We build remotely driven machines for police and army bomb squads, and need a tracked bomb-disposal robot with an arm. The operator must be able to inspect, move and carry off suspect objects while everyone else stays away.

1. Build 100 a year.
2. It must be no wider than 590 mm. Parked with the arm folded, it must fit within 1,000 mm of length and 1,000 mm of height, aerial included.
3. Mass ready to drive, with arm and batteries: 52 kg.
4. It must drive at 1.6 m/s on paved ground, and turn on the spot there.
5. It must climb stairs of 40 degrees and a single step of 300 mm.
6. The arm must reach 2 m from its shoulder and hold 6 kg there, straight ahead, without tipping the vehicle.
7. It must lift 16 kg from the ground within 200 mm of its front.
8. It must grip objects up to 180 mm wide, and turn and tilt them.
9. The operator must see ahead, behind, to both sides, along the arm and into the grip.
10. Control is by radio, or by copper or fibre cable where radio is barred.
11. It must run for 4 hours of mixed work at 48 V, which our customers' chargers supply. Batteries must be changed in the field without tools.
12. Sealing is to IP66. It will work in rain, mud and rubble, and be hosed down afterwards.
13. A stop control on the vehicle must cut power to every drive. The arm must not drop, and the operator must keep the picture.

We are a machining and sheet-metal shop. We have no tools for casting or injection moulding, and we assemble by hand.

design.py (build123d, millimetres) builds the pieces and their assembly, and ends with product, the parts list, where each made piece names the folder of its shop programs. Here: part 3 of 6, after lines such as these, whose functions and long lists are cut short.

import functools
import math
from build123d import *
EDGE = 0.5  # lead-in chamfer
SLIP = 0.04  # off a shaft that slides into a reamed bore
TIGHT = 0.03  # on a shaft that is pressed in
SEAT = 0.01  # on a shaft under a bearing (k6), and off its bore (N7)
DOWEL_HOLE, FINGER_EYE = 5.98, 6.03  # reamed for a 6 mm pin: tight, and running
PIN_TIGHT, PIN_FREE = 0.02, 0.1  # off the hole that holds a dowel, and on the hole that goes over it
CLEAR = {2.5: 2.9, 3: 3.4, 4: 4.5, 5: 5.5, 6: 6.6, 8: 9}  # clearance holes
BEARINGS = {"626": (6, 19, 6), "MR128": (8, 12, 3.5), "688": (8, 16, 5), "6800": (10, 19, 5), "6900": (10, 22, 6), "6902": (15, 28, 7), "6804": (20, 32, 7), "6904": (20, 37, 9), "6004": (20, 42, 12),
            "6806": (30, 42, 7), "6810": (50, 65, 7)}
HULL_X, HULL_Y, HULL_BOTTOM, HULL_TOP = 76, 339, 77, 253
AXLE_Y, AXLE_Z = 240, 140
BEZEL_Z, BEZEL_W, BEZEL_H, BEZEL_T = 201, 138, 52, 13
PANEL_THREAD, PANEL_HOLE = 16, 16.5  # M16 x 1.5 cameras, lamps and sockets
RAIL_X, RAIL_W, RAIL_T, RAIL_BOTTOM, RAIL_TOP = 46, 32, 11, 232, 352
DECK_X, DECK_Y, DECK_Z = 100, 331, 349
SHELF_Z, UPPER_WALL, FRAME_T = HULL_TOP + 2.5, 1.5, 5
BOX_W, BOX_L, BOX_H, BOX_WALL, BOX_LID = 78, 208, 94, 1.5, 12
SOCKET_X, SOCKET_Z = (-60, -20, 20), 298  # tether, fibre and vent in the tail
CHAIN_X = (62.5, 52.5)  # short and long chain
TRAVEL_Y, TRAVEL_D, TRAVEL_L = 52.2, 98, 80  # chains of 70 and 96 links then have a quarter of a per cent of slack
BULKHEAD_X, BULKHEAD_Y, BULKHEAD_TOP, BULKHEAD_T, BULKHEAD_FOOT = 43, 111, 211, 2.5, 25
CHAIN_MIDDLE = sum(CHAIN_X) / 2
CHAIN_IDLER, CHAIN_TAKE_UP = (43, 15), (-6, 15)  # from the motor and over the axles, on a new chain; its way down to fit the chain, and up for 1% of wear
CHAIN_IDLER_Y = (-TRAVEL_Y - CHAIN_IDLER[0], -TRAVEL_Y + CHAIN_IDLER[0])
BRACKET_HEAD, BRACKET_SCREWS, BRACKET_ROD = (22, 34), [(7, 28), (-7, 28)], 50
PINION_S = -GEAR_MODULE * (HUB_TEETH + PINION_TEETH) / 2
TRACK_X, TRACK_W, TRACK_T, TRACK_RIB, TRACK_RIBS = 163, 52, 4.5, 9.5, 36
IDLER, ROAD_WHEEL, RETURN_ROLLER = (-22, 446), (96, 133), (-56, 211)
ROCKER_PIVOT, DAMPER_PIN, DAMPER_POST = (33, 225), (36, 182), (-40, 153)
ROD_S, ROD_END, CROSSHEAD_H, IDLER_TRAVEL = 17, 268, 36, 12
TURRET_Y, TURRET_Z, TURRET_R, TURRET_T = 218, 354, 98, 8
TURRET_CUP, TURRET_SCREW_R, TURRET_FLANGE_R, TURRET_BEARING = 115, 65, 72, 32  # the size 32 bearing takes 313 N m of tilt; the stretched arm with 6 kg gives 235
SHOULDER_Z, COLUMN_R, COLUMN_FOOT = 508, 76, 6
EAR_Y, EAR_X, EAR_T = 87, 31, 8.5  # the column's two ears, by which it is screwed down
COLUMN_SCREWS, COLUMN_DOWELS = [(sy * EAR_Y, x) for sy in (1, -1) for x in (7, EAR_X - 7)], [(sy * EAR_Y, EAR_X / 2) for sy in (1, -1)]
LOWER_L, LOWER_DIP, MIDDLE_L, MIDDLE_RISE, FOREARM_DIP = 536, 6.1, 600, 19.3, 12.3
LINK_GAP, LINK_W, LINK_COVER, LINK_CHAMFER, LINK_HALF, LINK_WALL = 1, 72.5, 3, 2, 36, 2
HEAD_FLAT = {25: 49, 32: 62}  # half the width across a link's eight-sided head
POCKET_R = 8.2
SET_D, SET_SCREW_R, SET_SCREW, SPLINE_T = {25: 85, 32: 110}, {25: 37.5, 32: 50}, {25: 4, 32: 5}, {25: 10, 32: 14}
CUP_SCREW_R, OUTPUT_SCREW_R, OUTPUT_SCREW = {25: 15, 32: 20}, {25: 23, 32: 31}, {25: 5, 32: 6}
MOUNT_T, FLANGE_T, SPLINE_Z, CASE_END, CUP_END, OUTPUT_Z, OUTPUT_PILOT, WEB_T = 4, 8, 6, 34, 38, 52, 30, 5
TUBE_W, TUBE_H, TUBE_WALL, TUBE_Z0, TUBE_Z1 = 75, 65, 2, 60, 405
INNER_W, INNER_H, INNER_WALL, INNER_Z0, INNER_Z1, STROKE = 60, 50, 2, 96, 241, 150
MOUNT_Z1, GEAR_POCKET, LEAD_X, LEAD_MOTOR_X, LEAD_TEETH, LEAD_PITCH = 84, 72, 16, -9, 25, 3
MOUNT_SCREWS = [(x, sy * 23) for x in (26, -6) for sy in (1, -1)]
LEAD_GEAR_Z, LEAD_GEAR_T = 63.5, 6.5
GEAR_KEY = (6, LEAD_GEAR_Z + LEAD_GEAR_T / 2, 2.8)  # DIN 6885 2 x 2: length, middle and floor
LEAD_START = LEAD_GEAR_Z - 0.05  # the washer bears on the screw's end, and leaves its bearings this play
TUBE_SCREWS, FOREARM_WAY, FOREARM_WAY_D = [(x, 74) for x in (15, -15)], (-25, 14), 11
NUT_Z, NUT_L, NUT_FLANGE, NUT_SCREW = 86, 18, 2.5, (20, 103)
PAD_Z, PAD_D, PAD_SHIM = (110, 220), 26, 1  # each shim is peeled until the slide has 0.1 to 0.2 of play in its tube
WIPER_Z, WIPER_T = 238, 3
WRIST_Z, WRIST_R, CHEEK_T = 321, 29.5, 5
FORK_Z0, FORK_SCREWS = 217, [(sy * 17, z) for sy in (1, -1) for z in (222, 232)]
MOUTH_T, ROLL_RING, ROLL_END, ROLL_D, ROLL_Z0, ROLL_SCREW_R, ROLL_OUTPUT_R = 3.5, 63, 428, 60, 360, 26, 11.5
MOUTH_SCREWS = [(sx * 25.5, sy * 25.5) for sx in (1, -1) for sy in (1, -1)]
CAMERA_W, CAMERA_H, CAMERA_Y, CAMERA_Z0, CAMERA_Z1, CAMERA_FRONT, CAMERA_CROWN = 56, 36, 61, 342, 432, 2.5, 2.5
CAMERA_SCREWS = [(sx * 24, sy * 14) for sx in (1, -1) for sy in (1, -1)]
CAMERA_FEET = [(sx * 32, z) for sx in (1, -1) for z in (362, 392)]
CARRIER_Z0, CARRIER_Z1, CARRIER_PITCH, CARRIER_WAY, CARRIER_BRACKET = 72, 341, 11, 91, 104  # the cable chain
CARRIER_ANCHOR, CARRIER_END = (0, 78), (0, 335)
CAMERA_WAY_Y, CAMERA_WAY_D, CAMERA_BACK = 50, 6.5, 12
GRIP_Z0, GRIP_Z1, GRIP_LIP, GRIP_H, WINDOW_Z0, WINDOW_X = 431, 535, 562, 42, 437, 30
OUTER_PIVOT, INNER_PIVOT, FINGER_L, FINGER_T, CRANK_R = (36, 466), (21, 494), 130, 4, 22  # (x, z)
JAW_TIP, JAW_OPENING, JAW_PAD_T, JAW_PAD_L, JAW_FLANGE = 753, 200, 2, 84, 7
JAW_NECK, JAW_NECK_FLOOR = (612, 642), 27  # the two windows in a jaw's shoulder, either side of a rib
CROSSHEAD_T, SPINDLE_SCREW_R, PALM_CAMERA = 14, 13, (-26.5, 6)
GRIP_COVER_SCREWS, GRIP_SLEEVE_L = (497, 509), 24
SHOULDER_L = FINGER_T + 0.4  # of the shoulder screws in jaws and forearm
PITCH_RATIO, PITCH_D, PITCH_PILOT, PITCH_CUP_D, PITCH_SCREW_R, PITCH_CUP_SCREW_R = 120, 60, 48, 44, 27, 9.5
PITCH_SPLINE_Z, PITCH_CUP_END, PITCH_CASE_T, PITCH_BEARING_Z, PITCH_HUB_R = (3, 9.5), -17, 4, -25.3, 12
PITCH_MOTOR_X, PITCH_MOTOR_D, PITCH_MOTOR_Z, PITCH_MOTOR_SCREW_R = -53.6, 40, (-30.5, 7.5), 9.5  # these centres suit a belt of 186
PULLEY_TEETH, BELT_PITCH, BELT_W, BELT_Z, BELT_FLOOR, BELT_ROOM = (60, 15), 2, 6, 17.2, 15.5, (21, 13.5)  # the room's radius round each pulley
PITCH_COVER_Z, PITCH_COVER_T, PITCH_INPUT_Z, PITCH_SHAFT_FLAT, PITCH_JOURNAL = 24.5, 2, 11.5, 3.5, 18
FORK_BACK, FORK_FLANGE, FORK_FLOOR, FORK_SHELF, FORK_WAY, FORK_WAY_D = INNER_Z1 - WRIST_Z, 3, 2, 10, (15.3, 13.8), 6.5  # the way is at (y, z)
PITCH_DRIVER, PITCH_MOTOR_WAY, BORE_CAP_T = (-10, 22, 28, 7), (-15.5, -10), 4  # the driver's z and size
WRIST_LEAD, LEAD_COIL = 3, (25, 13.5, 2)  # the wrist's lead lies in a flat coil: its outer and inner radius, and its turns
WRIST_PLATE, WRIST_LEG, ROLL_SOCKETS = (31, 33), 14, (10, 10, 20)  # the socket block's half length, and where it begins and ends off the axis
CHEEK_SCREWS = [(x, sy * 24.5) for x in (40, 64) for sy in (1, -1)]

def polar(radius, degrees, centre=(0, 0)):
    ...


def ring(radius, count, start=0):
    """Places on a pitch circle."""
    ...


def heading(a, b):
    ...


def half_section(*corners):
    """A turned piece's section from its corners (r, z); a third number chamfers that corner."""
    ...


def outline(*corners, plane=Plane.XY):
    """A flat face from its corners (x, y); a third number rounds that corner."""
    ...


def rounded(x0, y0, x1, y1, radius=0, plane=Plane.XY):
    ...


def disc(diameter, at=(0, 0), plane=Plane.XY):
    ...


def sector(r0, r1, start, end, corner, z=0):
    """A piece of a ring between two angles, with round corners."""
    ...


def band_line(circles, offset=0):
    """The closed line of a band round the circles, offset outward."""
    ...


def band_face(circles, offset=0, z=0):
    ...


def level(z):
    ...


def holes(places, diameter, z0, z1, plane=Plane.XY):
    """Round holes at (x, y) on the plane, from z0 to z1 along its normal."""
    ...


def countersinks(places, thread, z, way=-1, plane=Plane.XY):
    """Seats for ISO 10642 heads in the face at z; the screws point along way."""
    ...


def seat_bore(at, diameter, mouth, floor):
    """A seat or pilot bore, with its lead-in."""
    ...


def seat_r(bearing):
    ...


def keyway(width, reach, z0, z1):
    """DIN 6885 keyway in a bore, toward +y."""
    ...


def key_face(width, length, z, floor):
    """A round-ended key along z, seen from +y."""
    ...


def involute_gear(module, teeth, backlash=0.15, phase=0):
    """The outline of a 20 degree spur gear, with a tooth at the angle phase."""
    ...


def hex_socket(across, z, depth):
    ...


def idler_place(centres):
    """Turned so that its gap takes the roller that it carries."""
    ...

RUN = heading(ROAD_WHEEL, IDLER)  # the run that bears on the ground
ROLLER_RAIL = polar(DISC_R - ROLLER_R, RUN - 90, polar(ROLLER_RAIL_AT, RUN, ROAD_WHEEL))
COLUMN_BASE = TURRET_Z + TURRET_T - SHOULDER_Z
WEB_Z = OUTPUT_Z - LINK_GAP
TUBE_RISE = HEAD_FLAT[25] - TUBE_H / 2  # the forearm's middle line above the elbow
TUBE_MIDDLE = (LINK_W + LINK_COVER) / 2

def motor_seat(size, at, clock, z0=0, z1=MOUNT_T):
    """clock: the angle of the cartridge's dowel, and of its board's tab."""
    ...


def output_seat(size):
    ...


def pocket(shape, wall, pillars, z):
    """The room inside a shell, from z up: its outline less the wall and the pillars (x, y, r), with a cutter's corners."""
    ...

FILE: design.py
def make_turret_seal():
    """A V-ring round the housing's flange; its lip runs under the turret plate, and keeps the rain from the bearing."""
    r, lip = TURRET_FLANGE_R - 0.3, TURRET_Z - DECK_Z + 0.3
    with BuildPart() as part:
        revolve(half_section((r, 0), (r + 4.5, 0), (r + 4.5, 2), (r + 2, 2.4), (r + 7, lip), (r + 5.5, lip), (r, 3)), Axis.Z)
    return part.part


HOOD_SCREWS = [(-9, way * 19) for way in (1, -1)]


def make_turret_plate():
    screws = ring(OUTPUT_SCREW_R[TURRET_BEARING], 8, 22.5)
    with BuildPart() as part:
        extrude(disc(2 * TURRET_R), TURRET_T)
        extrude(rounded(0, -COLUMN_R, LINK_GAP / 2 + LINK_W + LINK_COVER, COLUMN_R, 2), TURRET_T)
        for r0, r1, start, end in ((41, 70, -55, 55), (41, 70, 125, 235), (81, 95, -58, 58), (81, 95, 108, 252)):
            extrude(sector(r0, r1, start, end, 5.2), TURRET_T - 2.5, dir=(0, 0, 1), mode=Mode.SUBTRACT)
        seat_bore((0, 0), OUTPUT_PILOT, 0, 3.5)
        holes([(0, 0)], 16, 0, TURRET_T)
        holes(screws, CLEAR[6], 0, TURRET_T)
        countersinks(screws, 6, TURRET_T)
        holes([(x + LINK_GAP / 2, y) for y, x in COLUMN_SCREWS], 6, 0, TURRET_T)
        holes([(x + LINK_GAP / 2, y) for y, x in COLUMN_DOWELS], 4 - PIN_TIGHT, 0, TURRET_T)
        holes(HOOD_SCREWS, 3, 0, TURRET_T)
    return part.part


def make_cable_hood():
    with BuildPart() as part:
        extrude(outline((LINK_GAP / 2, -15), (LINK_GAP / 2, 15), (-15, 15, 8), (-15, -15, 8)), 30)
        extrude(outline((LINK_GAP / 2, -24), (LINK_GAP / 2, 24), (-15, 24, 4), (-15, -24, 4)), 3)
        extrude(outline((LINK_GAP / 2, -12), (LINK_GAP / 2, 12), (-12, 12, 5), (-12, -12, 5)), 27, mode=Mode.SUBTRACT)
        holes(HOOD_SCREWS, CLEAR[3], 0, 3)
    return part.part


def column_outline():
    return outline((-COLUMN_R, COLUMN_BASE), (COLUMN_R, COLUMN_BASE), (COLUMN_R, COLUMN_R, COLUMN_R), (-COLUMN_R, COLUMN_R, COLUMN_R))


COLUMN_PILLARS = [polar(COLUMN_R - 5.5, at) for at in (20, 90, 160)] + [(way * (COLUMN_R - 5.5), y) for way in (1, -1) for y in (-58, COLUMN_BASE + 6)]
COLUMN_CAMERA = (-95, 38)


def make_column():
    inside = outline((-COLUMN_R, COLUMN_BASE + COLUMN_FOOT - 2.5), (COLUMN_R, COLUMN_BASE + COLUMN_FOOT - 2.5), (COLUMN_R, COLUMN_R, COLUMN_R), (-COLUMN_R, COLUMN_R, COLUMN_R))
    pillars = [(*at, 1.5) for at in COLUMN_PILLARS]
    with BuildPart() as part:
        extrude(column_outline(), LINK_W)
        for way in (1, -1):
            ear = ((COLUMN_R - 2, 0, 0), (EAR_Y + 6.5, 0, 0), (EAR_Y + 6.5, EAR_T, 1), (COLUMN_R, EAR_T, 5.2), (COLUMN_R, 2 * EAR_T, 0), (COLUMN_R - 2, 2 * EAR_T, 0))
            extrude(outline(*[(way * x, COLUMN_BASE + y, radius) for x, y, radius in ear]), EAR_X)
        extrude(pocket(inside, 2.5, pillars, MOUNT_T), LINK_W, dir=(0, 0, 1), mode=Mode.SUBTRACT)
        extrude(pocket(inside, 3, pillars + [(0, 0, SET_D[32] / 2 - 1)], 3), LINK_W, dir=(0, 0, 1), mode=Mode.SUBTRACT)
        extrude(outline((-11, COLUMN_BASE), (11, COLUMN_BASE), (11, COLUMN_BASE + 26, POCKET_R), (-11, COLUMN_BASE + 26, POCKET_R)), 9, mode=Mode.SUBTRACT)
        motor_seat(32, (0, 0), -90)
        holes(COLUMN_PILLARS, 3, LINK_W - 9, LINK_W)
        holes(COLUMN_SCREWS, CLEAR[6], -COLUMN_BASE, -COLUMN_BASE - EAR_T, Plane.XZ)
        holes(COLUMN_DOWELS, 4 + PIN_FREE, -COLUMN_BASE, -COLUMN_BASE - EAR_T, Plane.XZ)
        holes([COLUMN_CAMERA], PANEL_HOLE, COLUMN_R - 4, COLUMN_R, Plane.YZ)
    return part.part


def head_corners(size, x, way):
    """One end of a link: five corners of an octagon, and the necks to the beam. way: 1 at the far end."""
    r = HEAD_FLAT[size] / math.cos(math.pi / 8)
    corners = [(-r - 6, -LINK_HALF, 30), *[(*polar(r, at), 22) for at in range(-90, 91, 45)], (-r - 6, LINK_HALF, 30)]
    return [(x + way * a, way * b, radius) for a, b, radius in corners]


def link_outline(size, length):
    return outline(*head_corners(size, 0, -1), *head_corners(25, length, 1))


def link_pillars(size, length):
    ends = [polar(HEAD_FLAT[size] - 2.5, at) for at in (90, 180, 270)] + [polar(HEAD_FLAT[25] - 2.5, at, (length, 0)) for at in (-90, 0, 90)]
    return ends + [(length * k / 4, way * (LINK_HALF - 5)) for k in (1, 2, 3) for way in (1, -1)]


def make_link(size, length):
    """A shell that is open to its cover; it rides on a joint of that size, and holds the next joint's motor."""
    shape, screws = link_outline(size, length), link_pillars(size, length)
    pillars, barrel = [(*at, 1.5) for at in screws], (0, 0, SET_D[size] / 2 + 4)
    with BuildPart() as part:
        extrude(shape, LINK_W)
        extrude(pocket(shape, LINK_WALL, pillars, WEB_Z + WEB_T), LINK_W, dir=(0, 0, 1), mode=Mode.SUBTRACT)
        extrude(pocket(shape, LINK_WALL + 0.2, pillars[3:] + [barrel], MOUNT_T), LINK_W, dir=(0, 0, 1), mode=Mode.SUBTRACT)
        extrude(pocket(shape, LINK_WALL + 0.6, pillars[6:] + [barrel, (length, 0, SET_D[25] / 2 - 1)], LINK_WALL), LINK_W, dir=(0, 0, 1), mode=Mode.SUBTRACT)
        output_seat(size)
        motor_seat(25, (length, 0), 180)
        holes(screws, 3, LINK_W - 9, LINK_W)
    return part.part


def make_lower_link():
    return make_link(32, LOWER_L)


def make_middle_link():
    return make_link(25, MIDDLE_L)


def make_cover(shape, screws):
    with BuildPart() as part:
        extrude(shape, LINK_COVER)
        chamfer(part.edges().group_by(Axis.Z)[-1], LINK_CHAMFER)
        extrude(pocket(shape, 4, [(*at, 2) for at in screws], 0), 1.5, dir=(0, 0, 1), mode=Mode.SUBTRACT)
        holes(screws, CLEAR[3], 0, LINK_COVER)
        countersinks(screws, 3, LINK_COVER)
    return part.part


def make_column_cover():
    return make_cover(column_outline(), COLUMN_PILLARS)


def make_lower_cover():
    return make_cover(link_outline(32, LOWER_L), link_pillars(32, LOWER_L))


def make_middle_cover():
    return make_cover(link_outline(25, MIDDLE_L), link_pillars(25, MIDDLE_L))


def elbow_outline():
    r = HEAD_FLAT[25] / math.cos(math.pi / 8)
    return outline((TUBE_Z0, TUBE_RISE - TUBE_H / 2), (TUBE_Z0, HEAD_FLAT[25]), *[(*polar(r, 112.5 + 45 * k), 22) for k in range(5)])


ELBOW_PILLARS = [polar(HEAD_FLAT[25] - 2.5, at) for at in (112.5, 202.5, 292.5)] + [(TUBE_Z0 - 6, HEAD_FLAT[25] - 6), (TUBE_Z0 - 6, -9)]

def make_elbow_head():
    with BuildPart() as part:
        extrude(elbow_outline(), LINK_W)
        extrude(pocket(elbow_outline(), LINK_WALL + 0.5, [(*at, 1.5) for at in ELBOW_PILLARS], WEB_Z + WEB_T), LINK_W, dir=(0, 0, 1), mode=Mode.SUBTRACT)
        output_seat(25)
        holes(ELBOW_PILLARS, 3, LINK_W - 9, LINK_W)
        holes([(39, 40)], 12, 3, WEB_Z + WEB_T)
        holes([(y + TUBE_RISE, TUBE_MIDDLE - x) for x, y in MOUNT_SCREWS], 5, TUBE_Z0 - 11.5, TUBE_Z0, Plane.YZ)
        extrude(rounded(0, 3, 2 * TUBE_RISE, 49, POCKET_R, Plane.YZ.offset(TUBE_Z0)), -11, mode=Mode.SUBTRACT)
        holes([(FOREARM_WAY[1] + TUBE_RISE, TUBE_MIDDLE - FOREARM_WAY[0])], FOREARM_WAY_D, TUBE_Z0 - 16, TUBE_Z0, Plane.YZ)
    return part.part


def make_elbow_cover():
    return make_cover(elbow_outline(), ELBOW_PILLARS)


# ======================================================================== Forearm and wrist

ABOVE = Plane((0, 0, 0), x_dir=(1, 0, 0), z_dir=(0, -1, 0))  # places are (x, z); its normal points down
BESIDE = Plane.YZ  # places are (y, z)
ROLL_OUTPUT_SCREWS = ring(ROLL_OUTPUT_R, 4, 45)
PITCH_CASE_SCREWS, PITCH_CUP_SCREWS = ring(PITCH_SCREW_R, 8, 22.5), ring(PITCH_CUP_SCREW_R, 6)
PITCH_HUB_SCREWS, PITCH_HUB_DOWELS = ring(PITCH_HUB_R, 3, 30), ring(PITCH_HUB_R, 3, 90)
PITCH_MOTOR = (PITCH_MOTOR_X, 0)
PITCH_MOTOR_SCREWS = [polar(PITCH_MOTOR_SCREW_R, at, PITCH_MOTOR) for at in (0, 120, 240)]
PITCH_COVER_SCREWS = [*[polar(24, at) for at in (-90, 0, 90)], *[polar(BELT_ROOM[1] + 2.5, at, PITCH_MOTOR) for at in (-90, 90)]]
PULLEY_R = [teeth * BELT_PITCH / math.tau - 0.25 for teeth in PULLEY_TEETH]
CHEEK_Z = INNER_W / 2


def box_tube(w, h, wall, z0, z1):
    return Face(rounded(-w / 2, -h / 2, w / 2, h / 2, plane=level(z0)).outer_wire(), [rounded(wall - w / 2, wall - h / 2, w / 2 - wall, h / 2 - wall, plane=level(z0)).outer_wire()]), z1 - z0


def make_outer_tube():
    top = TUBE_H / 2
    with BuildPart() as part:
        extrude(*box_tube(TUBE_W, TUBE_H, TUBE_WALL, TUBE_Z0, TUBE_Z1))
        holes(TUBE_SCREWS, 6, -top, top, ABOVE)  # reamed for the screws' shoulders, which carry the forearm's moment in shear
        holes(CAMERA_FEET + [CARRIER_END], 3, -top, TUBE_WALL - top, ABOVE)
        holes([CARRIER_ANCHOR], CLEAR[3], -top, TUBE_WALL - top, ABOVE)
        holes([(0, CARRIER_WAY)], 9, -top, top, ABOVE)  # the camera's lead above, and the vent below
    return part.part


def make_drive_mount():
    """Spigot of the outer tube, and case of the telescope's gears."""
    w, h = TUBE_W / 2 - TUBE_WALL - 0.15, TUBE_H / 2 - TUBE_WALL - 0.15
    with BuildPart() as part:
        extrude(rounded(-w, -h, w, h, 2, level(TUBE_Z0)), MOUNT_Z1 - TUBE_Z0)
        extrude(rounded(LEAD_MOTOR_X - 15, -15, LEAD_X + 15, 15, 15, level(TUBE_Z0)), GEAR_POCKET - TUBE_Z0, mode=Mode.SUBTRACT)
        holes([(LEAD_X, 0)], 13.5, GEAR_POCKET, MOUNT_Z1)
        seat_bore((LEAD_X, 0), 16 - SEAT, GEAR_POCKET, GEAR_POCKET + 5)
        seat_bore((LEAD_X, 0), 16 - SEAT, MOUNT_Z1, MOUNT_Z1 - 5)
        seat_bore((LEAD_MOTOR_X, 0), 14, MOUNT_Z1, GEAR_POCKET)
        holes([(LEAD_MOTOR_X, way * 10.5) for way in (1, -1)], CLEAR[3], GEAR_POCKET, MOUNT_Z1)
        holes(MOUNT_SCREWS, CLEAR[5], TUBE_Z0, MOUNT_Z1)
        holes(MOUNT_SCREWS, 9.5, MOUNT_Z1 - 2, MOUNT_Z1)
        holes([FOREARM_WAY], FOREARM_WAY_D, TUBE_Z0, MOUNT_Z1)
        holes([(-28, -23), (-28, -11.5)], 9.5, TUBE_Z0, MOUNT_Z1)
        holes([CARRIER_ANCHOR], 3, -h, 9 - h, ABOVE)
        for way in (1, -1):
            holes(TUBE_SCREWS, 4, way * h, way * (h - 12), ABOVE)
            holes(TUBE_SCREWS, 6, way * h, way * (TUBE_H / 2 - SHOULDER_L), ABOVE)
    return part.part


def make_telescope_gear():
    with BuildPart() as part:
        extrude(involute_gear(1, LEAD_TEETH, 0.08), LEAD_GEAR_T, dir=(0, 0, 1))
        holes([(0, 0)], 8, 0, LEAD_GEAR_T)
        keyway(2, 5, 0, LEAD_GEAR_T)
    return part.part


def make_lead_motor_shaft():
    with BuildPart() as part:
        revolve(half_section((0, LEAD_GEAR_Z - 1), (4 - SLIP / 2, LEAD_GEAR_Z - 1, EDGE), (4 - SLIP / 2, MOUNT_Z1 + 12), (0, MOUNT_Z1 + 12)), Axis.Z)
        extrude(key_face(1.96, *GEAR_KEY), 2)
    return part.part


def make_lead_screw():
    """Its end collar stops the nut, and passes through the nut plate's thread."""
    start, end, slip = LEAD_START, NUT_Z + NUT_L + STROKE, 4 - SLIP / 2
    with BuildPart() as part:
        revolve(half_section((0, start), (slip, start, 0.3), (slip, GEAR_POCKET), (4, GEAR_POCKET), (4, MOUNT_Z1), (5.2, MOUNT_Z1), (5.2, MOUNT_Z1 + 1), (6, MOUNT_Z1 + 1),
                             (6, end), (6.6, end), (6.6, end + 2), (0, end + 2)), Axis.Z)
        extrude(key_face(2, *GEAR_KEY), 2, mode=Mode.SUBTRACT)
        holes([(0, 0)], 3, start, start + 8)
    return part.part


def make_lead_nut():
    with BuildPart() as part:
        revolve(half_section((6.05, 0), (10.4, 0), (10.4, NUT_FLANGE), (8, NUT_FLANGE), (8, NUT_L, EDGE), (6.05, NUT_L)), Axis.Z)
    return part.part


def make_lead_motor():
    with BuildPart() as part:
        revolve(half_section((4.1, MOUNT_Z1 - 2), (6.97, MOUNT_Z1 - 2), (6.97, MOUNT_Z1), (14, MOUNT_Z1, EDGE), (14, MOUNT_Z1 + 95, 1), (0, MOUNT_Z1 + 95), (0, MOUNT_Z1 + 12.2), (4.1, MOUNT_Z1 + 12.2)), Axis.Z)
        holes([(0, way * 10.5) for way in (1, -1)], 3, MOUNT_Z1, MOUNT_Z1 + 6)
    return part.part


def make_inner_tube():
    w, h = INNER_W / 2, INNER_H / 2
    with BuildPart() as part:
        extrude(*box_tube(INNER_W, INNER_H, INNER_WALL, INNER_Z0, INNER_Z1))
        holes([(0, z) for z in PAD_Z], 10, -h, h, ABOVE)
        holes([(0, z) for z in PAD_Z], 10, -w, w, BESIDE)
        holes([NUT_SCREW], CLEAR[4], -h, h, ABOVE)
        holes(FORK_SCREWS, CLEAR[4], -w, w, BESIDE)
    return part.part


def make_slide_pad():
    high = (TUBE_W - INNER_W) / 2 - TUBE_WALL - 0.08
    with BuildPart() as part:
        revolve(half_section((0, 0.2 - INNER_WALL), (4.95, 0.2 - INNER_WALL, 0.3), (4.95, PAD_SHIM), (PAD_D / 2, PAD_SHIM), (PAD_D / 2, high, 1), (0, high)), Axis.Z)
    return part.part


def make_wiper():
    """Rides on the inner tube like a piston's seal, and shuts the lead screw in."""
    w, h = TUBE_W / 2 - TUBE_WALL + 0.2, TUBE_H / 2 - TUBE_WALL + 0.2
    with BuildPart() as part:
        extrude(rounded(-w, -h, w, h), WIPER_T)
        extrude(rounded(-INNER_W / 2, -INNER_H / 2, INNER_W / 2, INNER_H / 2), WIPER_T, mode=Mode.SUBTRACT)
    return part.part


def make_membrane():
    """Lets the forearm breathe as the telescope runs."""
    with BuildPart() as part:
        extrude(disc(19), 0.3)
    return part.part


def make_nut_plate():
    w, h = INNER_W / 2 - INNER_WALL - 0.15, INNER_H / 2 - INNER_WALL - 0.15
    with BuildPart() as part:
        extrude(rounded(-w, -h, w, h, 1, level(INNER_Z0)), 13)
        extrude(disc(21, (LEAD_X, 0), level(INNER_Z0)), NUT_Z + NUT_FLANGE - INNER_Z0)
        extrude(rounded(2.5 - w, 2.5 - h, LEAD_MOTOR_X + 14.4, h - 2.5, 4.2, level(INNER_Z0)), 13, mode=Mode.SUBTRACT)
        holes([(LEAD_X, 0)], 16, NUT_Z, INNER_Z0 + 13)
        holes([NUT_SCREW], 4, -h, 9 - h, ABOVE)
        holes([NUT_SCREW], 4, h - 9, h, ABOVE)
    return part.part


def belt_case(z):
    return band_face([(0, 0, PITCH_D / 2), (*PITCH_MOTOR, BELT_ROOM[1] + 6)], z=z)


def belt_room(z, play=0):
    return band_face([(0, 0, BELT_ROOM[0] - play), (*PITCH_MOTOR, BELT_ROOM[1] - play)], z=z)


def make_fork_block():
    """Shuts the inner tube, and is the housing of the wrist's pitch drive. The lead screw's end runs into it when the telescope is in."""
    w, h, start, face = INNER_W / 2 - INNER_WALL - 0.1, INNER_H / 2 - INNER_WALL - 0.15, FORK_Z0 - WRIST_Z, PITCH_SPLINE_Z[1]
    front, floor, bore, side = FORK_BACK + FORK_FLANGE, FORK_BACK + FORK_FLANGE - FORK_FLOOR, PITCH_MOTOR_D + 2, -CHEEK_Z - CHEEK_T
    barrel, screws = -PITCH_MOTOR_X - PITCH_D / 2 - 0.4, [(z - WRIST_Z, y) for y, z in FORK_SCREWS]
    neck = [(FORK_BACK, 12), (front, 12), (front, 8.8, 2.1), (front + 4, 8.8, 2.1), (PITCH_MOTOR_X - 9, 17)]
    with BuildPart() as part:
        extrude(belt_case(face), PITCH_COVER_Z - face, dir=(0, 0, 1))
        extrude(disc(2 * barrel, PITCH_MOTOR, level(side)), FORK_SHELF - side)
        extrude(outline((front, -INNER_H / 2), (PITCH_MOTOR_X + 1, 0.1 - barrel), (PITCH_MOTOR_X + 1, barrel - 0.1), (front, INNER_H / 2), plane=level(side)), FORK_SHELF - side)
        extrude(outline(*[(x, -y, *r) for x, y, *r in neck], *neck[::-1], plane=level(face)), PITCH_COVER_Z - face)
        extrude(rounded(-INNER_H / 2, -CHEEK_Z, INNER_H / 2, CHEEK_Z, plane=BESIDE.offset(FORK_BACK)), FORK_FLANGE)
        extrude(rounded(-h, -w, h, w, plane=BESIDE.offset(start)), FORK_BACK - start)
        extrude(rounded(-12, 2 - w, 12, w - 2, 5.5, BESIDE.offset(start)), floor - start, mode=Mode.SUBTRACT)
        extrude(rounded(2 - h, -19.4, h - 2, 19.4, 5.5, BESIDE.offset(start)), floor - start, mode=Mode.SUBTRACT)
        extrude(belt_room(BELT_FLOOR), PITCH_COVER_Z, dir=(0, 0, 1), mode=Mode.SUBTRACT)
        holes([PITCH_MOTOR], 2 * BELT_ROOM[1] - 1, FORK_SHELF, BELT_FLOOR)
        seat_bore(PITCH_MOTOR, bore, side, PITCH_MOTOR_Z[1])
        holes([PITCH_MOTOR], 13.6, PITCH_MOTOR_Z[1], FORK_SHELF)
        holes(PITCH_MOTOR_SCREWS, 3.8, PITCH_MOTOR_Z[1], FORK_SHELF)  # with room to set the belt
        holes([(0, 0)], PITCH_PILOT, face, face + 1)
        holes([(0, 0)], 14, face, BELT_FLOOR)
        seat_bore((0, 0), 2 * seat_r("688"), BELT_FLOOR, PITCH_INPUT_Z)
        holes(PITCH_CASE_SCREWS, 3, face, face + 8)
        holes(PITCH_COVER_SCREWS, 3, PITCH_COVER_Z - 8, PITCH_COVER_Z)
        holes([(0, LEAD_X)], 14, floor, PITCH_MOTOR_X - 10, BESIDE)
        holes([FORK_WAY], FORK_WAY_D, floor, front, BESIDE)
        holes([PITCH_MOTOR_WAY], 6, floor, PITCH_MOTOR_X - 8, BESIDE)
        holes(screws, 4, w - 8, w)
        holes(screws, 4, -w, 8 - w)
    return part.part


def make_belt_cover():
    """Carries the input shaft's second bearing, and the journal of the cheek. Between rim and journal the wrist's lead has room to wind and unwind by 110 degrees."""
    z, top, seat, (outer, _, _) = PITCH_COVER_Z, PITCH_COVER_Z + PITCH_COVER_T, PITCH_COVER_Z - 0.5, LEAD_COIL
    with BuildPart() as part:
        extrude(belt_case(z), PITCH_COVER_T, dir=(0, 0, 1))
        extrude(belt_room(seat, 0.02), z - seat, dir=(0, 0, 1))
        revolve(half_section((outer + 2.5, top), (WRIST_R, top), (WRIST_R, CHEEK_Z - 0.3), (outer + 2.5, CHEEK_Z - 0.3)), Axis.Z)
        revolve(half_section((0, top), (11, top), (11, CHEEK_Z - 0.1), ((PITCH_JOURNAL - SLIP) / 2, CHEEK_Z - 0.1), ((PITCH_JOURNAL - SLIP) / 2, CHEEK_Z + CHEEK_T), (0, CHEEK_Z + CHEEK_T)), Axis.Z)
        extrude(rounded(-PITCH_D / 2, outer - 1.55, 0, outer + 1.55, plane=level(top)), CHEEK_T, mode=Mode.SUBTRACT)  # grips the lead
        holes([(0, 0)], 2 * seat_r("MR128"), seat, seat + 3.5)
        holes([(0, 0)], 10.6, seat, seat + 4.5)
        holes(PITCH_COVER_SCREWS, CLEAR[3], z, top)
        holes(PITCH_COVER_SCREWS, 8.8, top, CHEEK_Z)
        countersinks(PITCH_COVER_SCREWS, 3, top)
    return part.part


def make_pitch_shaft():
    """Its collar and its pulley stand between the two bearings. Its flats drive pulley and wave generator, and a clip holds the generator."""
    collar, r, seat, hub = PITCH_INPUT_Z + BEARINGS["688"][2], 4 - SEAT, 4 + 0.4 * SEAT, PITCH_SPLINE_Z[0] - 4  # the seat is k5
    with BuildPart() as part:
        revolve(half_section((0, hub - 2.5), (r, hub - 2.5, EDGE), (r, hub - 0.8), (3, hub - 0.8), (3, hub), (r, hub), (r, PITCH_INPUT_Z), (seat, PITCH_INPUT_Z), (seat, collar),
                             (5, collar), (5, collar + EDGE), (r, collar + EDGE), (r, PITCH_COVER_Z + 3, EDGE), (0, PITCH_COVER_Z + 3)), Axis.Z)
        for z0, z1 in ((hub - 2.5, PITCH_SPLINE_Z[1] - 2.5), (collar + EDGE, PITCH_COVER_Z + 3)):
            extrude(rounded(-4, PITCH_SHAFT_FLAT, 4, 5, plane=level(z0)), z1 - z0, mode=Mode.SUBTRACT)
    return part.part


def make_pulley(radius, bore, flat, flange=0):
    """Its teeth are not drawn"""
    z0, z1 = BELT_Z - 0.2, PITCH_COVER_Z - 0.5
    with BuildPart() as part:
        if flange:
            revolve(half_section((0, FORK_SHELF + 2), (flange, FORK_SHELF + 2), (flange, z0), (radius, z0), (radius, z1 - 0.7), (flange, z1 - 0.7), (flange, z1 - 0.3), (0, z1 - 0.3)), Axis.Z)
        else:
            revolve(half_section((0, z0), (radius, z0), (radius, z1 - 0.5), (4.6, z1 - 0.5), (4.6, z1), (0, z1)), Axis.Z)
        extrude((disc(bore) & rounded(-bore, -bore, bore, flat + SLIP)).faces(), z1, dir=(0, 0, 1), mode=Mode.SUBTRACT)
    return part.part


def make_pitch_belt():
    wheels = [(0, 0, PULLEY_R[0]), (*PITCH_MOTOR, PULLEY_R[1])]
    with BuildPart() as part:
        extrude(Pos(0, 0, BELT_Z) * Face(band_line(wheels, 0.7), [band_line(wheels)]), BELT_W, dir=(0, 0, 1))
    return part.part


def make_pitch_motor():
    z0, z1 = PITCH_MOTOR_Z
    with BuildPart() as part:
        revolve(half_section((0, z0), (PITCH_MOTOR_D / 2, z0, 1), (PITCH_MOTOR_D / 2, z1, EDGE), (6, z1), (6, z1 + 1.5), (2.1, z1 + 1.5), (2.1, z1 - 12), (0, z1 - 12)), Axis.Z)
        holes(ring(PITCH_MOTOR_SCREW_R, 3), 3, z1 - 5, z1)
    return part.part


def make_pitch_motor_shaft():
    with BuildPart() as part:
        revolve(half_section((0, PITCH_MOTOR_Z[1] - 11.8), (2, PITCH_MOTOR_Z[1] - 11.8), (2, BELT_Z + BELT_W, 0.3), (0, BELT_Z + BELT_W)), Axis.Z)
        extrude(rounded(-2, 1.5, 2, 2, plane=level(FORK_SHELF + 2)), BELT_Z, mode=Mode.SUBTRACT)
    return part.part


def make_pitch_driver():
    z, wide, long, high = PITCH_DRIVER
    with BuildPart() as part:
        extrude(rounded(-wide / 2, z - long / 2, wide / 2, z + long / 2, 5, BESIDE.offset(FORK_BACK + FORK_FLANGE - FORK_FLOOR)), -high)
    return part.part


def make_bore_cap():
    r = PITCH_MOTOR_D / 2 + 1.1
    with BuildPart() as part:
        revolve(half_section((0, 0), (r, 0, 0.3), (r, BORE_CAP_T, EDGE), (r - 1.5, BORE_CAP_T), (r - 1.5, 1), (0, 1)), Axis.Z)
    return part.part


def make_pitch_spline():
    (z0, z1), pilot, bore = PITCH_SPLINE_Z, PITCH_PILOT / 2 - 0.02, PITCH_CUP_D / 2 + 0.2
    with BuildPart() as part:
        revolve(half_section((bore, z0 - 2), (pilot, z0 - 2, EDGE), (pilot, z0), (PITCH_D / 2, z0), (PITCH_D / 2, z1), (pilot, z1), (pilot, z1 + 0.8), (bore, z1 + 0.8)), Axis.Z)
        holes(PITCH_CASE_SCREWS, CLEAR[3], z0, z1)
    return part.part


def make_pitch_flexspline():
    r, boss, end, mouth = PITCH_CUP_D / 2, PITCH_CUP_SCREW_R + 4.4, PITCH_CUP_END, PITCH_SPLINE_Z[1]
    with BuildPart() as part:
        revolve(half_section((5, end), (boss, end), (boss, end + EDGE), (r, end + EDGE), (r, mouth), (r - 0.6, mouth), (r - 0.6, end + 1.1), (boss, end + 1.1), (boss, end + 3), (5, end + 3)), Axis.Z)
        holes(PITCH_CUP_SCREWS, CLEAR[5], end, end + 3)
    return part.part


def make_pitch_generator():
    (z0, z1), r = PITCH_SPLINE_Z, PITCH_CUP_D / 2 - 0.7
    with BuildPart() as part:
        revolve(half_section((0, z0 - 4), (9, z0 - 4), (9, z0), (r, z0, EDGE), (r, z1 - 0.5, EDGE), (r - 6, z1 - 0.5), (r - 6, z1 - 2.5), (0, z1 - 2.5)), Axis.Z)
        extrude((disc(8, plane=level(z0 - 4)) & rounded(-5, -5, 5, PITCH_SHAFT_FLAT + SLIP, plane=level(z0 - 4))).faces(), z1, dir=(0, 0, 1), mode=Mode.SUBTRACT)
    return part.part


def make_pitch_case():
    """Covers the flexspline, and carries the output's bearing and seal."""
    face, pilot, cup, seat, end = PITCH_SPLINE_Z[0], PITCH_PILOT / 2, PITCH_CUP_D / 2 + 0.6, seat_r("6806"), EDGE - CHEEK_Z
    shoulder = PITCH_BEARING_Z + BEARINGS["6806"][2]
    with BuildPart() as part:
        revolve(half_section((seat, end, EDGE), (pilot, end, EDGE), (pilot, face - PITCH_CASE_T), (PITCH_D / 2, face - PITCH_CASE_T, 0.2), (PITCH_D / 2, face), (pilot, face, 0.3), (pilot, face - 2.2),
                             (cup, face - 2.2), (cup, PITCH_CUP_END - 0.2), (19.5, PITCH_CUP_END - 0.2), (19.5, shoulder), (seat, shoulder)), Axis.Z)
        holes(PITCH_CASE_SCREWS, CLEAR[3], face - PITCH_CASE_T, face)
    return part.part


def make_pitch_hub():
    """Between the flexspline and the drive cheek; the seal runs on its collar."""
    end, seat, spigot = PITCH_CUP_END, BEARINGS["6806"][0] / 2 + SEAT / 2, 5 - SEAT
    with BuildPart() as part:
        revolve(half_section((0, -CHEEK_Z), (17.5, -CHEEK_Z, EDGE), (17.5, PITCH_BEARING_Z, EDGE), (seat, PITCH_BEARING_Z), (seat, end, EDGE), (spigot, end), (spigot, end + 2, EDGE), (0, end + 2)), Axis.Z)
        holes(PITCH_CUP_SCREWS, 5, end - 9.5, end)
        holes(PITCH_HUB_SCREWS, 4, -CHEEK_Z, 9.5 - CHEEK_Z)
        holes(PITCH_HUB_DOWELS, 4 - PIN_TIGHT, -CHEEK_Z, end)
    return part.part


def cheek_plate(window):
    """z = 0 is its inner face. window: where its opening begins."""
    r, front = WRIST_R, CHEEK_SCREWS[-1][0] + 6
    extrude(outline((-r, -r, r), (front, -r, 3), (front, -19, 2), (window, -19, 6), (window, 19, 6), (front, 19, 2), (front, r, 3), (-r, r, r)), CHEEK_T)
    holes(CHEEK_SCREWS, CLEAR[4], 0, CHEEK_T)
    countersinks(CHEEK_SCREWS, 4, CHEEK_T)


def make_cheek():
    """Rides on the belt cover's journal, and shuts the lead's coil in; the lead comes out through its groove."""
    _, inner, _ = LEAD_COIL
    with BuildPart() as part:
        cheek_plate(WRIST_PLATE[1])
        holes([(0, 0)], PITCH_JOURNAL + 2 - TIGHT, 0, CHEEK_T)
        extrude(rounded(-6, inner - 1.7, WRIST_PLATE[1] + 8, inner + 1.7, 1.7), 3.4, mode=Mode.SUBTRACT)
    return part.part


def make_drive_cheek():
    """Three dowels pass the hub's torque to it."""
    screws, dowels = [[(x, -y) for x, y in places] for places in (PITCH_HUB_SCREWS, PITCH_HUB_DOWELS)]
    with BuildPart() as part:
        cheek_plate(WRIST_PLATE[0] - 7)
        holes(screws, CLEAR[4], 0, CHEEK_T)
        countersinks(screws, 4, CHEEK_T)
        holes(dowels, 4 + SEAT, 0, CHEEK_T)
    return part.part


def make_wrist_body():
    """Four legs round the roll actuator, on a plate that keeps the leads behind it off the pitch drive."""
    (back, plate), front, r, (_, inner, _) = WRIST_PLATE, TUBE_Z1 - WRIST_Z, WRIST_R, LEAD_COIL
    with BuildPart() as part:
        extrude(rounded(-r, -CHEEK_Z, r, CHEEK_Z, plane=BESIDE.offset(back)), front - back)
        holes([(0, 0)], ROLL_D + 0.4, plate, front, BESIDE)
        extrude([rounded(-WRIST_LEG, -2 * r, WRIST_LEG, 2 * r, plane=BESIDE.offset(plate)), rounded(-2 * r, -WRIST_LEG, 2 * r, WRIST_LEG, plane=BESIDE.offset(plate))], front - plate, mode=Mode.SUBTRACT)
        extrude(rounded(inner - 5.2, CHEEK_Z - 6, inner + 2.2, 2 * r, 3.2, BESIDE.offset(back)), plate + 7 - back, mode=Mode.SUBTRACT)  # the lead's way
        holes(MOUTH_SCREWS, 3, front - 10, front, BESIDE)
        holes(CHEEK_SCREWS, 4, CHEEK_Z - 9, CHEEK_Z)
        holes(CHEEK_SCREWS, 4, -CHEEK_Z, 9 - CHEEK_Z)
    return part.part


def make_roll_actuator():
    """The case of a hollow strain wave actuator: its output face is z = 0, and it lies below. On its back stands the block with the sockets of the wrist's lead and of the gripper's two."""
    length = ROLL_END - 4 - ROLL_Z0
    with BuildPart() as part:
        revolve(half_section((5, -length), (ROLL_D / 2, -length, 1), (ROLL_D / 2, 0, EDGE), (16.1, 0), (16.1, -14.2), (5, -14.2)), Axis.Z)
        extrude(rounded(-ROLL_SOCKETS[0], -ROLL_SOCKETS[2], ROLL_SOCKETS[0], -ROLL_SOCKETS[1], 1, level(-length)), -5.6)
        holes(ring(ROLL_SCREW_R, 4, 45), 3, -7, 0)
    return part.part


def make_roll_output():
    high = GRIP_Z0 - ROLL_END + 4
    with BuildPart() as part:
        revolve(half_section((5, -14), (16, -14), (16, high), (6.96, high), (6.96, high + 2, EDGE), (5, high + 2)), Axis.Z)
        holes(ROLL_OUTPUT_SCREWS, 4, high - 10, high)
    return part.part


def make_wrist_flange():
    """Shuts the forearm's mouth when the telescope is in, and holds the roll actuator."""
    with BuildPart() as part:
        extrude(rounded(-TUBE_W / 2, -TUBE_H / 2, TUBE_W / 2, TUBE_H / 2, 2, level(TUBE_Z1)), MOUTH_T)
        revolve(half_section((0, TUBE_Z1 + MOUTH_T), (ROLL_RING / 2, TUBE_Z1 + MOUTH_T), (ROLL_RING / 2, ROLL_END, 1.5), (0, ROLL_END)), Axis.Z)
        seat_bore((0, 0), ROLL_D + 0.1, TUBE_Z1, ROLL_END - 4)
        holes([(0, 0)], 34, TUBE_Z1, ROLL_END)
        for places, z in ((MOUTH_SCREWS, TUBE_Z1 + MOUTH_T), (ring(ROLL_SCREW_R, 4, 45), ROLL_END)):
            holes(places, CLEAR[3], z - 4, z)
            countersinks(places, 3, z)
    return part.part


def make_camera_box():
    w, floor, foot = CAMERA_W / 2, CAMERA_Y - CAMERA_H / 2, TUBE_H / 2
    with BuildPart() as part:
        extrude(rounded(-w, floor, w, floor + CAMERA_H, 0, level(CAMERA_Z0)), CAMERA_Z1 - CAMERA_Z0)
        with BuildSketch(BESIDE):
            with BuildLine():
                ThreePointArc((floor + CAMERA_H, CAMERA_Z0), (floor + CAMERA_H + CAMERA_CROWN, (CAMERA_Z0 + CAMERA_Z1) / 2), (floor + CAMERA_H, CAMERA_Z1))
                Line((floor + CAMERA_H, CAMERA_Z1), (floor + CAMERA_H, CAMERA_Z0))
            make_face()
        extrude(amount=w, both=True)
        extrude(rounded(2 - w, 354, w - 2, 400, 0, ABOVE.offset(-floor)), floor - foot)
        extrude(rounded(-w - 8, 354, w + 8, 400, 3, ABOVE.offset(-foot - 3.5)), 3.5)
        extrude(rounded(2 - w, floor + 2, w - 2, floor + CAMERA_H - 2, 14, level(CAMERA_Z0 + CAMERA_BACK)), CAMERA_Z1 - CAMERA_Z0, mode=Mode.SUBTRACT)
        extrude(rounded(6 - w, 358, w - 6, 396, 5.2, ABOVE.offset(-floor)), floor - foot, mode=Mode.SUBTRACT)
        holes([(x, CAMERA_Y + y) for x, y in CAMERA_SCREWS], 3.5, CAMERA_Z1 - 8, CAMERA_Z1)
        holes([(0, CAMERA_WAY_Y)], CAMERA_WAY_D, CAMERA_Z0, CAMERA_Z0 + CAMERA_BACK + 1)
        holes(CAMERA_FEET, CLEAR[3], -foot - 3.5, -foot, ABOVE)
    return part.part


def make_camera_front():
    with BuildPart() as part:
        extrude(rounded(-CAMERA_W / 2, -CAMERA_H / 2, CAMERA_W / 2, CAMERA_H / 2, 2), CAMERA_FRONT)
        holes([(0, 0)], PANEL_HOLE, 0, CAMERA_FRONT)
        holes(CAMERA_SCREWS, CLEAR[2.5], 0, CAMERA_FRONT)
    return part.part


def chain_trough(z0, z1):
    """y = 0 is the top of the forearm."""
    extrude(outline((-9, 0), (9, 0), (9, 7), (7, 7), (7, 2), (-7, 2), (-7, 7), (-9, 7), plane=level(z0)), z1 - z0)


def make_cable_chain():
    """A small cable chain, laid out straight as a duct. Its links are drawn as one piece"""
    links = range(CARRIER_BRACKET, CARRIER_Z1 - 22 - CARRIER_PITCH, CARRIER_PITCH)
    with BuildPart() as part:
        chain_trough(CARRIER_BRACKET, CARRIER_Z1)
        extrude([rounded(-9.5, 7, 9.5, 9, 0.9, level(z + 3)) for z in links], 6)
        for side in (BESIDE.offset(9), BESIDE.offset(-9.6)):
            extrude([rounded(0.5, z + 1, 6.5, z + CARRIER_PITCH, 2.9, side) for z in links], 0.6)
        holes([CARRIER_END], CLEAR[3], -2, 0, ABOVE)
    return part.part


def make_chain_bracket():
    """The cable chain's steel end, over the lead's way into the forearm."""
    with BuildPart() as part:
        chain_trough(CARRIER_Z0, CARRIER_BRACKET)
        extrude(rounded(-9, 7, 9, 8, plane=level(CARRIER_WAY - 8)), CARRIER_BRACKET - CARRIER_WAY + 8)
        holes([(0, CARRIER_WAY)], 13.4, -2, 0, ABOVE)
        holes([CARRIER_ANCHOR], CLEAR[3], -2, 0, ABOVE)
    return part.part


# ======================================================================== Gripper

JAW_SWING = math.degrees(math.asin(JAW_OPENING / 2 / FINGER_L))
CRANK = polar(CRANK_R, 180 + JAW_SWING / 2)  # the crank pin, from the outer pivot
CRANK_PIN = (OUTER_PIVOT[0] + CRANK[0], OUTER_PIVOT[1] + CRANK[1])
JAW_STROKE = -2 * CRANK[1]
WINDOW_Z1 = CRANK_PIN[1] + JAW_STROKE + CROSSHEAD_T / 2
JAW_MOTOR_Z = WINDOW_Z1 + 6
FINGER_Y = GRIP_H / 2 + 0.2
GRIP_COVER_Y = FINGER_Y + FINGER_T + 0.3
JAW_PIVOTS = [(x, z + FINGER_L) for x, z in (OUTER_PIVOT, INNER_PIVOT)]
GRIP_PINS = [(way * x, z) for way in (1, -1) for x, z in (OUTER_PIVOT, INNER_PIVOT)]
GRIP_WAYS = [(way * 27.4, 10.6) for way in (1, -1)]
GRIP_POCKETS = [[(19, 531, 5.2), (19, 501, 5.2), (27.5, 501), (27.5, 490, 5.2), (38.5, 490, 5.2), (36.5, 531, 5.2)], [(-27.5, 490, 5.2), (-27.5, 506, 5.2), (-38.5, 506, 5.2), (-38.5, 490, 5.2)]]


def mirrored(half):
    return [*half, *[(-x, *rest) for x, *rest in half[::-1]]]


def make_gripper_body():
    h = GRIP_H / 2
    with BuildPart() as part:
        extrude(outline(*mirrored([(34, GRIP_Z0, 2), (45, 452), (45, 488), (41, 500), (41, GRIP_LIP), (37, GRIP_LIP), (37, GRIP_Z1, 5.2)]), plane=ABOVE), h, both=True)
        for way in (1, -1):
            extrude(outline((way * 39, GRIP_LIP), (way * 39, 524, 5.2), (way * 45, 524), (way * 45, GRIP_LIP), plane=ABOVE), h, dir=(0, 1, 0), mode=Mode.SUBTRACT)
        extrude(rounded(-11, 490, 11, 516, 4, ABOVE), GRIP_COVER_Y, both=True)
        extrude(rounded(-WINDOW_X, WINDOW_Z0, WINDOW_X, WINDOW_Z1, 5.2, ABOVE), h, both=True, mode=Mode.SUBTRACT)
        extrude([outline(*corners, plane=ABOVE) for corners in GRIP_POCKETS], h, both=True, mode=Mode.SUBTRACT)
        extrude(rounded(-16.5, 519, 16.5, GRIP_Z1 + 6, 5.2, ABOVE), h, both=True, mode=Mode.SUBTRACT)
        holes([(way * x, z) for way in (1, -1) for x, z in ((36.5, 453), (37.5, 479))], 10, -h, h, ABOVE)
        holes(GRIP_PINS, DOWEL_HOLE, -h, h, ABOVE)
        for way in (1, -1):
            holes([(0, z) for z in GRIP_COVER_SCREWS], 3, way * GRIP_COVER_Y, way * (GRIP_COVER_Y - 7.5), ABOVE)
        holes([(0, 0)], 32.2, JAW_MOTOR_Z, GRIP_Z1)
        holes([(0, 0)], 14, GRIP_Z0, JAW_MOTOR_Z)
        holes(ROLL_OUTPUT_SCREWS, CLEAR[4], GRIP_Z0, WINDOW_Z0)
        holes(ROLL_OUTPUT_SCREWS, 4.5, WINDOW_Z1, JAW_MOTOR_Z)  # for the driver
        holes(ring(SPINDLE_SCREW_R, 2, 90), CLEAR[3], WINDOW_Z1, JAW_MOTOR_Z)
        holes(GRIP_WAYS, 5, WINDOW_Z1 - 6, GRIP_Z1)
        holes([PALM_CAMERA], PANEL_THREAD, GRIP_Z1 - 26, GRIP_Z1)
        holes([PALM_CAMERA], 20.4, GRIP_Z1, GRIP_Z1 + 6)
    return part.part


def make_gripper_cover():
    with BuildPart() as part:
        extrude(outline(*mirrored([(29, GRIP_Z0, 2), (43, 456, 6), (43, 474, 6), (26, 504, 6), (10, 516, 3)])), 2)
        holes(GRIP_PINS, 6.2, 0, 2)
        holes([(0, z) for z in GRIP_COVER_SCREWS], CLEAR[3], 0, 2)
    return part.part


def make_inner_finger():
    with BuildPart() as part:
        extrude(rounded(-6, -6, 6, FINGER_L + 6, 6), FINGER_T / 2, both=True)
        holes([(0, 0), (0, FINGER_L)], FINGER_EYE, -FINGER_T, FINGER_T)
    return part.part


def make_outer_finger():
    with BuildPart() as part:
        extrude(rounded(-6, -6, 6, FINGER_L + 6, 6), FINGER_T / 2, both=True)
        extrude(band_face([(0, 0, 7), (*CRANK, 6)]), FINGER_T / 2, both=True)
        holes([(0, 0), (0, FINGER_L)], FINGER_EYE, -FINGER_T, FINGER_T)
        holes([CRANK], DOWEL_HOLE, -FINGER_T, FINGER_T)
    return part.part


def make_crosshead():
    """About the middle of its thread."""
    w, inner = WINDOW_X - 0.05, OUTER_PIVOT[0] - CRANK_R
    with BuildPart() as part:
        extrude(rounded(-w, -CROSSHEAD_T / 2, w, CROSSHEAD_T / 2, 5.3, ABOVE), 8, both=True)
        for way in (1, -1):
            extrude(rounded(way * (inner - 3.5), -3.03, way * (CRANK_PIN[0] + 3.5), 3.03, 3.03, ABOVE), 8, both=True, mode=Mode.SUBTRACT)
        holes([(0, 0)], 10, -CROSSHEAD_T / 2, CROSSHEAD_T / 2)
    return part.part

def make_jaw_motor():
    with BuildPart() as part:
        revolve(half_section((5.1, JAW_MOTOR_Z), (16, JAW_MOTOR_Z, EDGE), (16, JAW_MOTOR_Z + 70, 1), (0, JAW_MOTOR_Z + 70), (0, JAW_MOTOR_Z + 15.2), (5.1, JAW_MOTOR_Z + 15.2)), Axis.Z)
        holes(ring(SPINDLE_SCREW_R, 2, 90), 3, JAW_MOTOR_Z, JAW_MOTOR_Z + 6)
    return part.part


def make_jaw():
    """The jaw on the +x side; its pad faces x = 0."""
    face, h = JAW_PAD_T, GRIP_H / 2
    with BuildPart() as part:
        extrude(outline((29, 568, 2), (43, 568, 2), (43, 626, 3), (21, 634, 5.2), (17, 715), (10, JAW_TIP, 1), (face, JAW_TIP), (face, 650), (13, 622, 5.2), (13, 612, 3), (29, 590, 5.2), plane=ABOVE), h, both=True)
        for way in (1, -1):
            extrude(outline((way * h, 636), (way * 18, 644, 5.2), (way * 14, JAW_TIP), (way * h, JAW_TIP), plane=BESIDE), 45, mode=Mode.SUBTRACT)
        extrude(outline((4.5, 651, 3.2), (18.3, 638, 3.2), (14.6, 715, 3.2), (12, 730, 3.2), (4.5, 730, 3.2), plane=ABOVE), h, both=True, mode=Mode.SUBTRACT)
        extrude(rounded(JAW_FLANGE - h, 555, h - JAW_FLANGE, 623, 7.5, BESIDE), 40, mode=Mode.SUBTRACT)
        holes([(36, 580)], 9, -h, h, ABOVE)
        holes([(32, 613)], 15, -h, h, ABOVE)
        for way in (1, -1):
            extrude(rounded(way * 2, JAW_NECK[0], way * (h - JAW_FLANGE), JAW_NECK[1], 4.2, BESIDE.offset(JAW_NECK_FLOOR)), 20, mode=Mode.SUBTRACT)
            holes(JAW_PIVOTS, 4, way * h, way * (h - 11), ABOVE)
    return part.part


def make_jaw_pad():
    with BuildPart() as part:
        extrude(outline((-16.5, JAW_TIP - JAW_PAD_L, 2), (16.5, JAW_TIP - JAW_PAD_L, 2), (13.5, JAW_TIP, 2), (-13.5, JAW_TIP, 2)), JAW_PAD_T)
    return part.part


def make_shoulder_screw():
    """z = 0 is the shoulder's seat."""
    top = SHOULDER_L
    with BuildPart() as part:
        revolve(half_section((0, -7), (2, -7, 0.4), (2, 0), (3, 0), (3, top), (5, top), (5, top + 2, EDGE), (0, top + 2)), Axis.Z)
        hex_socket(3, top + 2, 2.5)
    return part.part


# ======================================================================== Places

SAME, OVER = Location(), Rot(0, 180, 0)  # OVER: turned over about y
SIDES = [(1, -1), (-1, -1), (1, 1), (-1, 1)]
CORNER_NAMES = ["front left", "front right", "rear left", "rear right"]
CORNER = [Plane((0, end * AXLE_Y, AXLE_Z), x_dir=(0, side, 0), z_dir=(side, 0, 0)).location for side, end in SIDES]
HAND = [side * end for side, end in SIDES]  # whether a corner's x points along s
HALVES = [SAME, Rot(0, 0, 180)]  # left and right, or nose and tail
FLANK = Plane.YZ.location  # x is the robot's y, and y its z
NOSE = Plane.XZ.location  # z points forward


def corners(places, z=0, turn=SAME):
    """The same places (s, h) on all four corners."""
    return [frame * Pos(hand * s, h, z) * turn for frame, hand in zip(CORNER, HAND) for s, h in places]


def handed(s=0, h=0, z=0, turn=SAME):
    """A flat piece that is turned over on two of the corners."""
    return [frame * Pos(0, 0, z) * (SAME if hand > 0 else OVER) * Pos(s, h) * turn for frame, hand in zip(CORNER, HAND)]


def each(frames, *places):
    return [frame * place for frame in frames for place in places]


def spots(places, z=0, turn=SAME):
    return [Pos(x, y, z) * turn for x, y in places]


def both(place):
    """On either side of the middle plane."""
    return [place, OVER * place]


def link_frame(at, side, angle):
    return Plane((side * LINK_GAP / 2, *at), x_dir=(0, *polar(1, angle)), z_dir=(side, 0, 0)).location


AXIS, PINION = [(0, 0)], [(PINION_S, 0)]
UPRIGHT = Rot(-90, 0, 0)  # z becomes y
PIVOTS = [frame * Rot(0, 0, 90 - 90 * hand) for frame, hand in zip(CORNER, HAND)]  # x is s
PINIONS = each(PIVOTS, Pos(PINION_S, 0))
RAILS = [frame * Pos(hand * ROLLER_RAIL[0], ROLLER_RAIL[1]) * Rot(0, 0, hand * (RUN - 180)) for frame, hand in zip(CORNER, HAND)]
WHEELS = each(corners([IDLER, ROAD_WHEEL], TRACK_X), SAME)
RODS = [frame * Pos(hand * (IDLER[0] + way * ROD_S), 0, TRACK_X) * UPRIGHT for frame, hand in zip(CORNER, HAND) for way in (1, -1)]
STOP_BOLTS = each(corners([(IDLER[0], 0)], TRACK_X), UPRIGHT)
DAMPERS = handed(*DAMPER_POST, TRACK_X, Rot(0, 0, heading(DAMPER_POST, DAMPER_PIN) - 90) * UPRIGHT)
TRAVEL = each(HALVES, FLANK * Pos(-TRAVEL_Y, AXLE_Z))
CHAIN_CENTRES = (AXLE_Y - TRAVEL_Y, AXLE_Y + TRAVEL_Y)
CHAIN_PLACES = [each(CORNER[::3], Pos(0, 0, CHAIN_X[0])), each(CORNER[1:3], Pos(0, 0, CHAIN_X[1]) * OVER)]  # the two short chains, and the two long ones
CHAIN_IDLERS = [CHAIN_PLACES[n][k] * idler_place(CHAIN_CENTRES[n]) for n, k in ((0, 0), (1, 1), (0, 1), (1, 0))]  # left short and long, right short and long
BRACKETS = each(HALVES, *[FLANK * Pos(y, AXLE_Z + CHAIN_IDLER[1], CHAIN_MIDDLE) * turn for y, turn in zip(CHAIN_IDLER_Y, (SAME, OVER))])
BRACKET_CLAMPS = each(HALVES, *[FLANK * Pos(y + along, AXLE_Z + CHAIN_IDLER[1] + high, BULKHEAD_X) * OVER for y in CHAIN_IDLER_Y for along, high in BRACKET_SCREWS])
IDLER_BEARING = Pos(0, 0, CHAIN_X[0] - CHAIN_MIDDLE - BEARINGS["626"][2] / 2)  # on its bracket
BEZELS = each(HALVES, NOSE * Pos(0, BEZEL_Z, HULL_Y))
BOXES = each(HALVES, Pos(DECK_X, 0, SHELF_Z) * NOSE)
LIDS = each(BOXES, Pos(0, 0, BOX_L / 2 - BOX_LID), Pos(BOX_W, 0, BOX_LID - BOX_L / 2) * OVER)
RAIL_PLACES = [NOSE * Pos(way * RAIL_X, 0, HULL_Y) for way in (1, -1)]
TAIL = Pos(0, DECK_Y, SOCKET_Z) * UPRIGHT
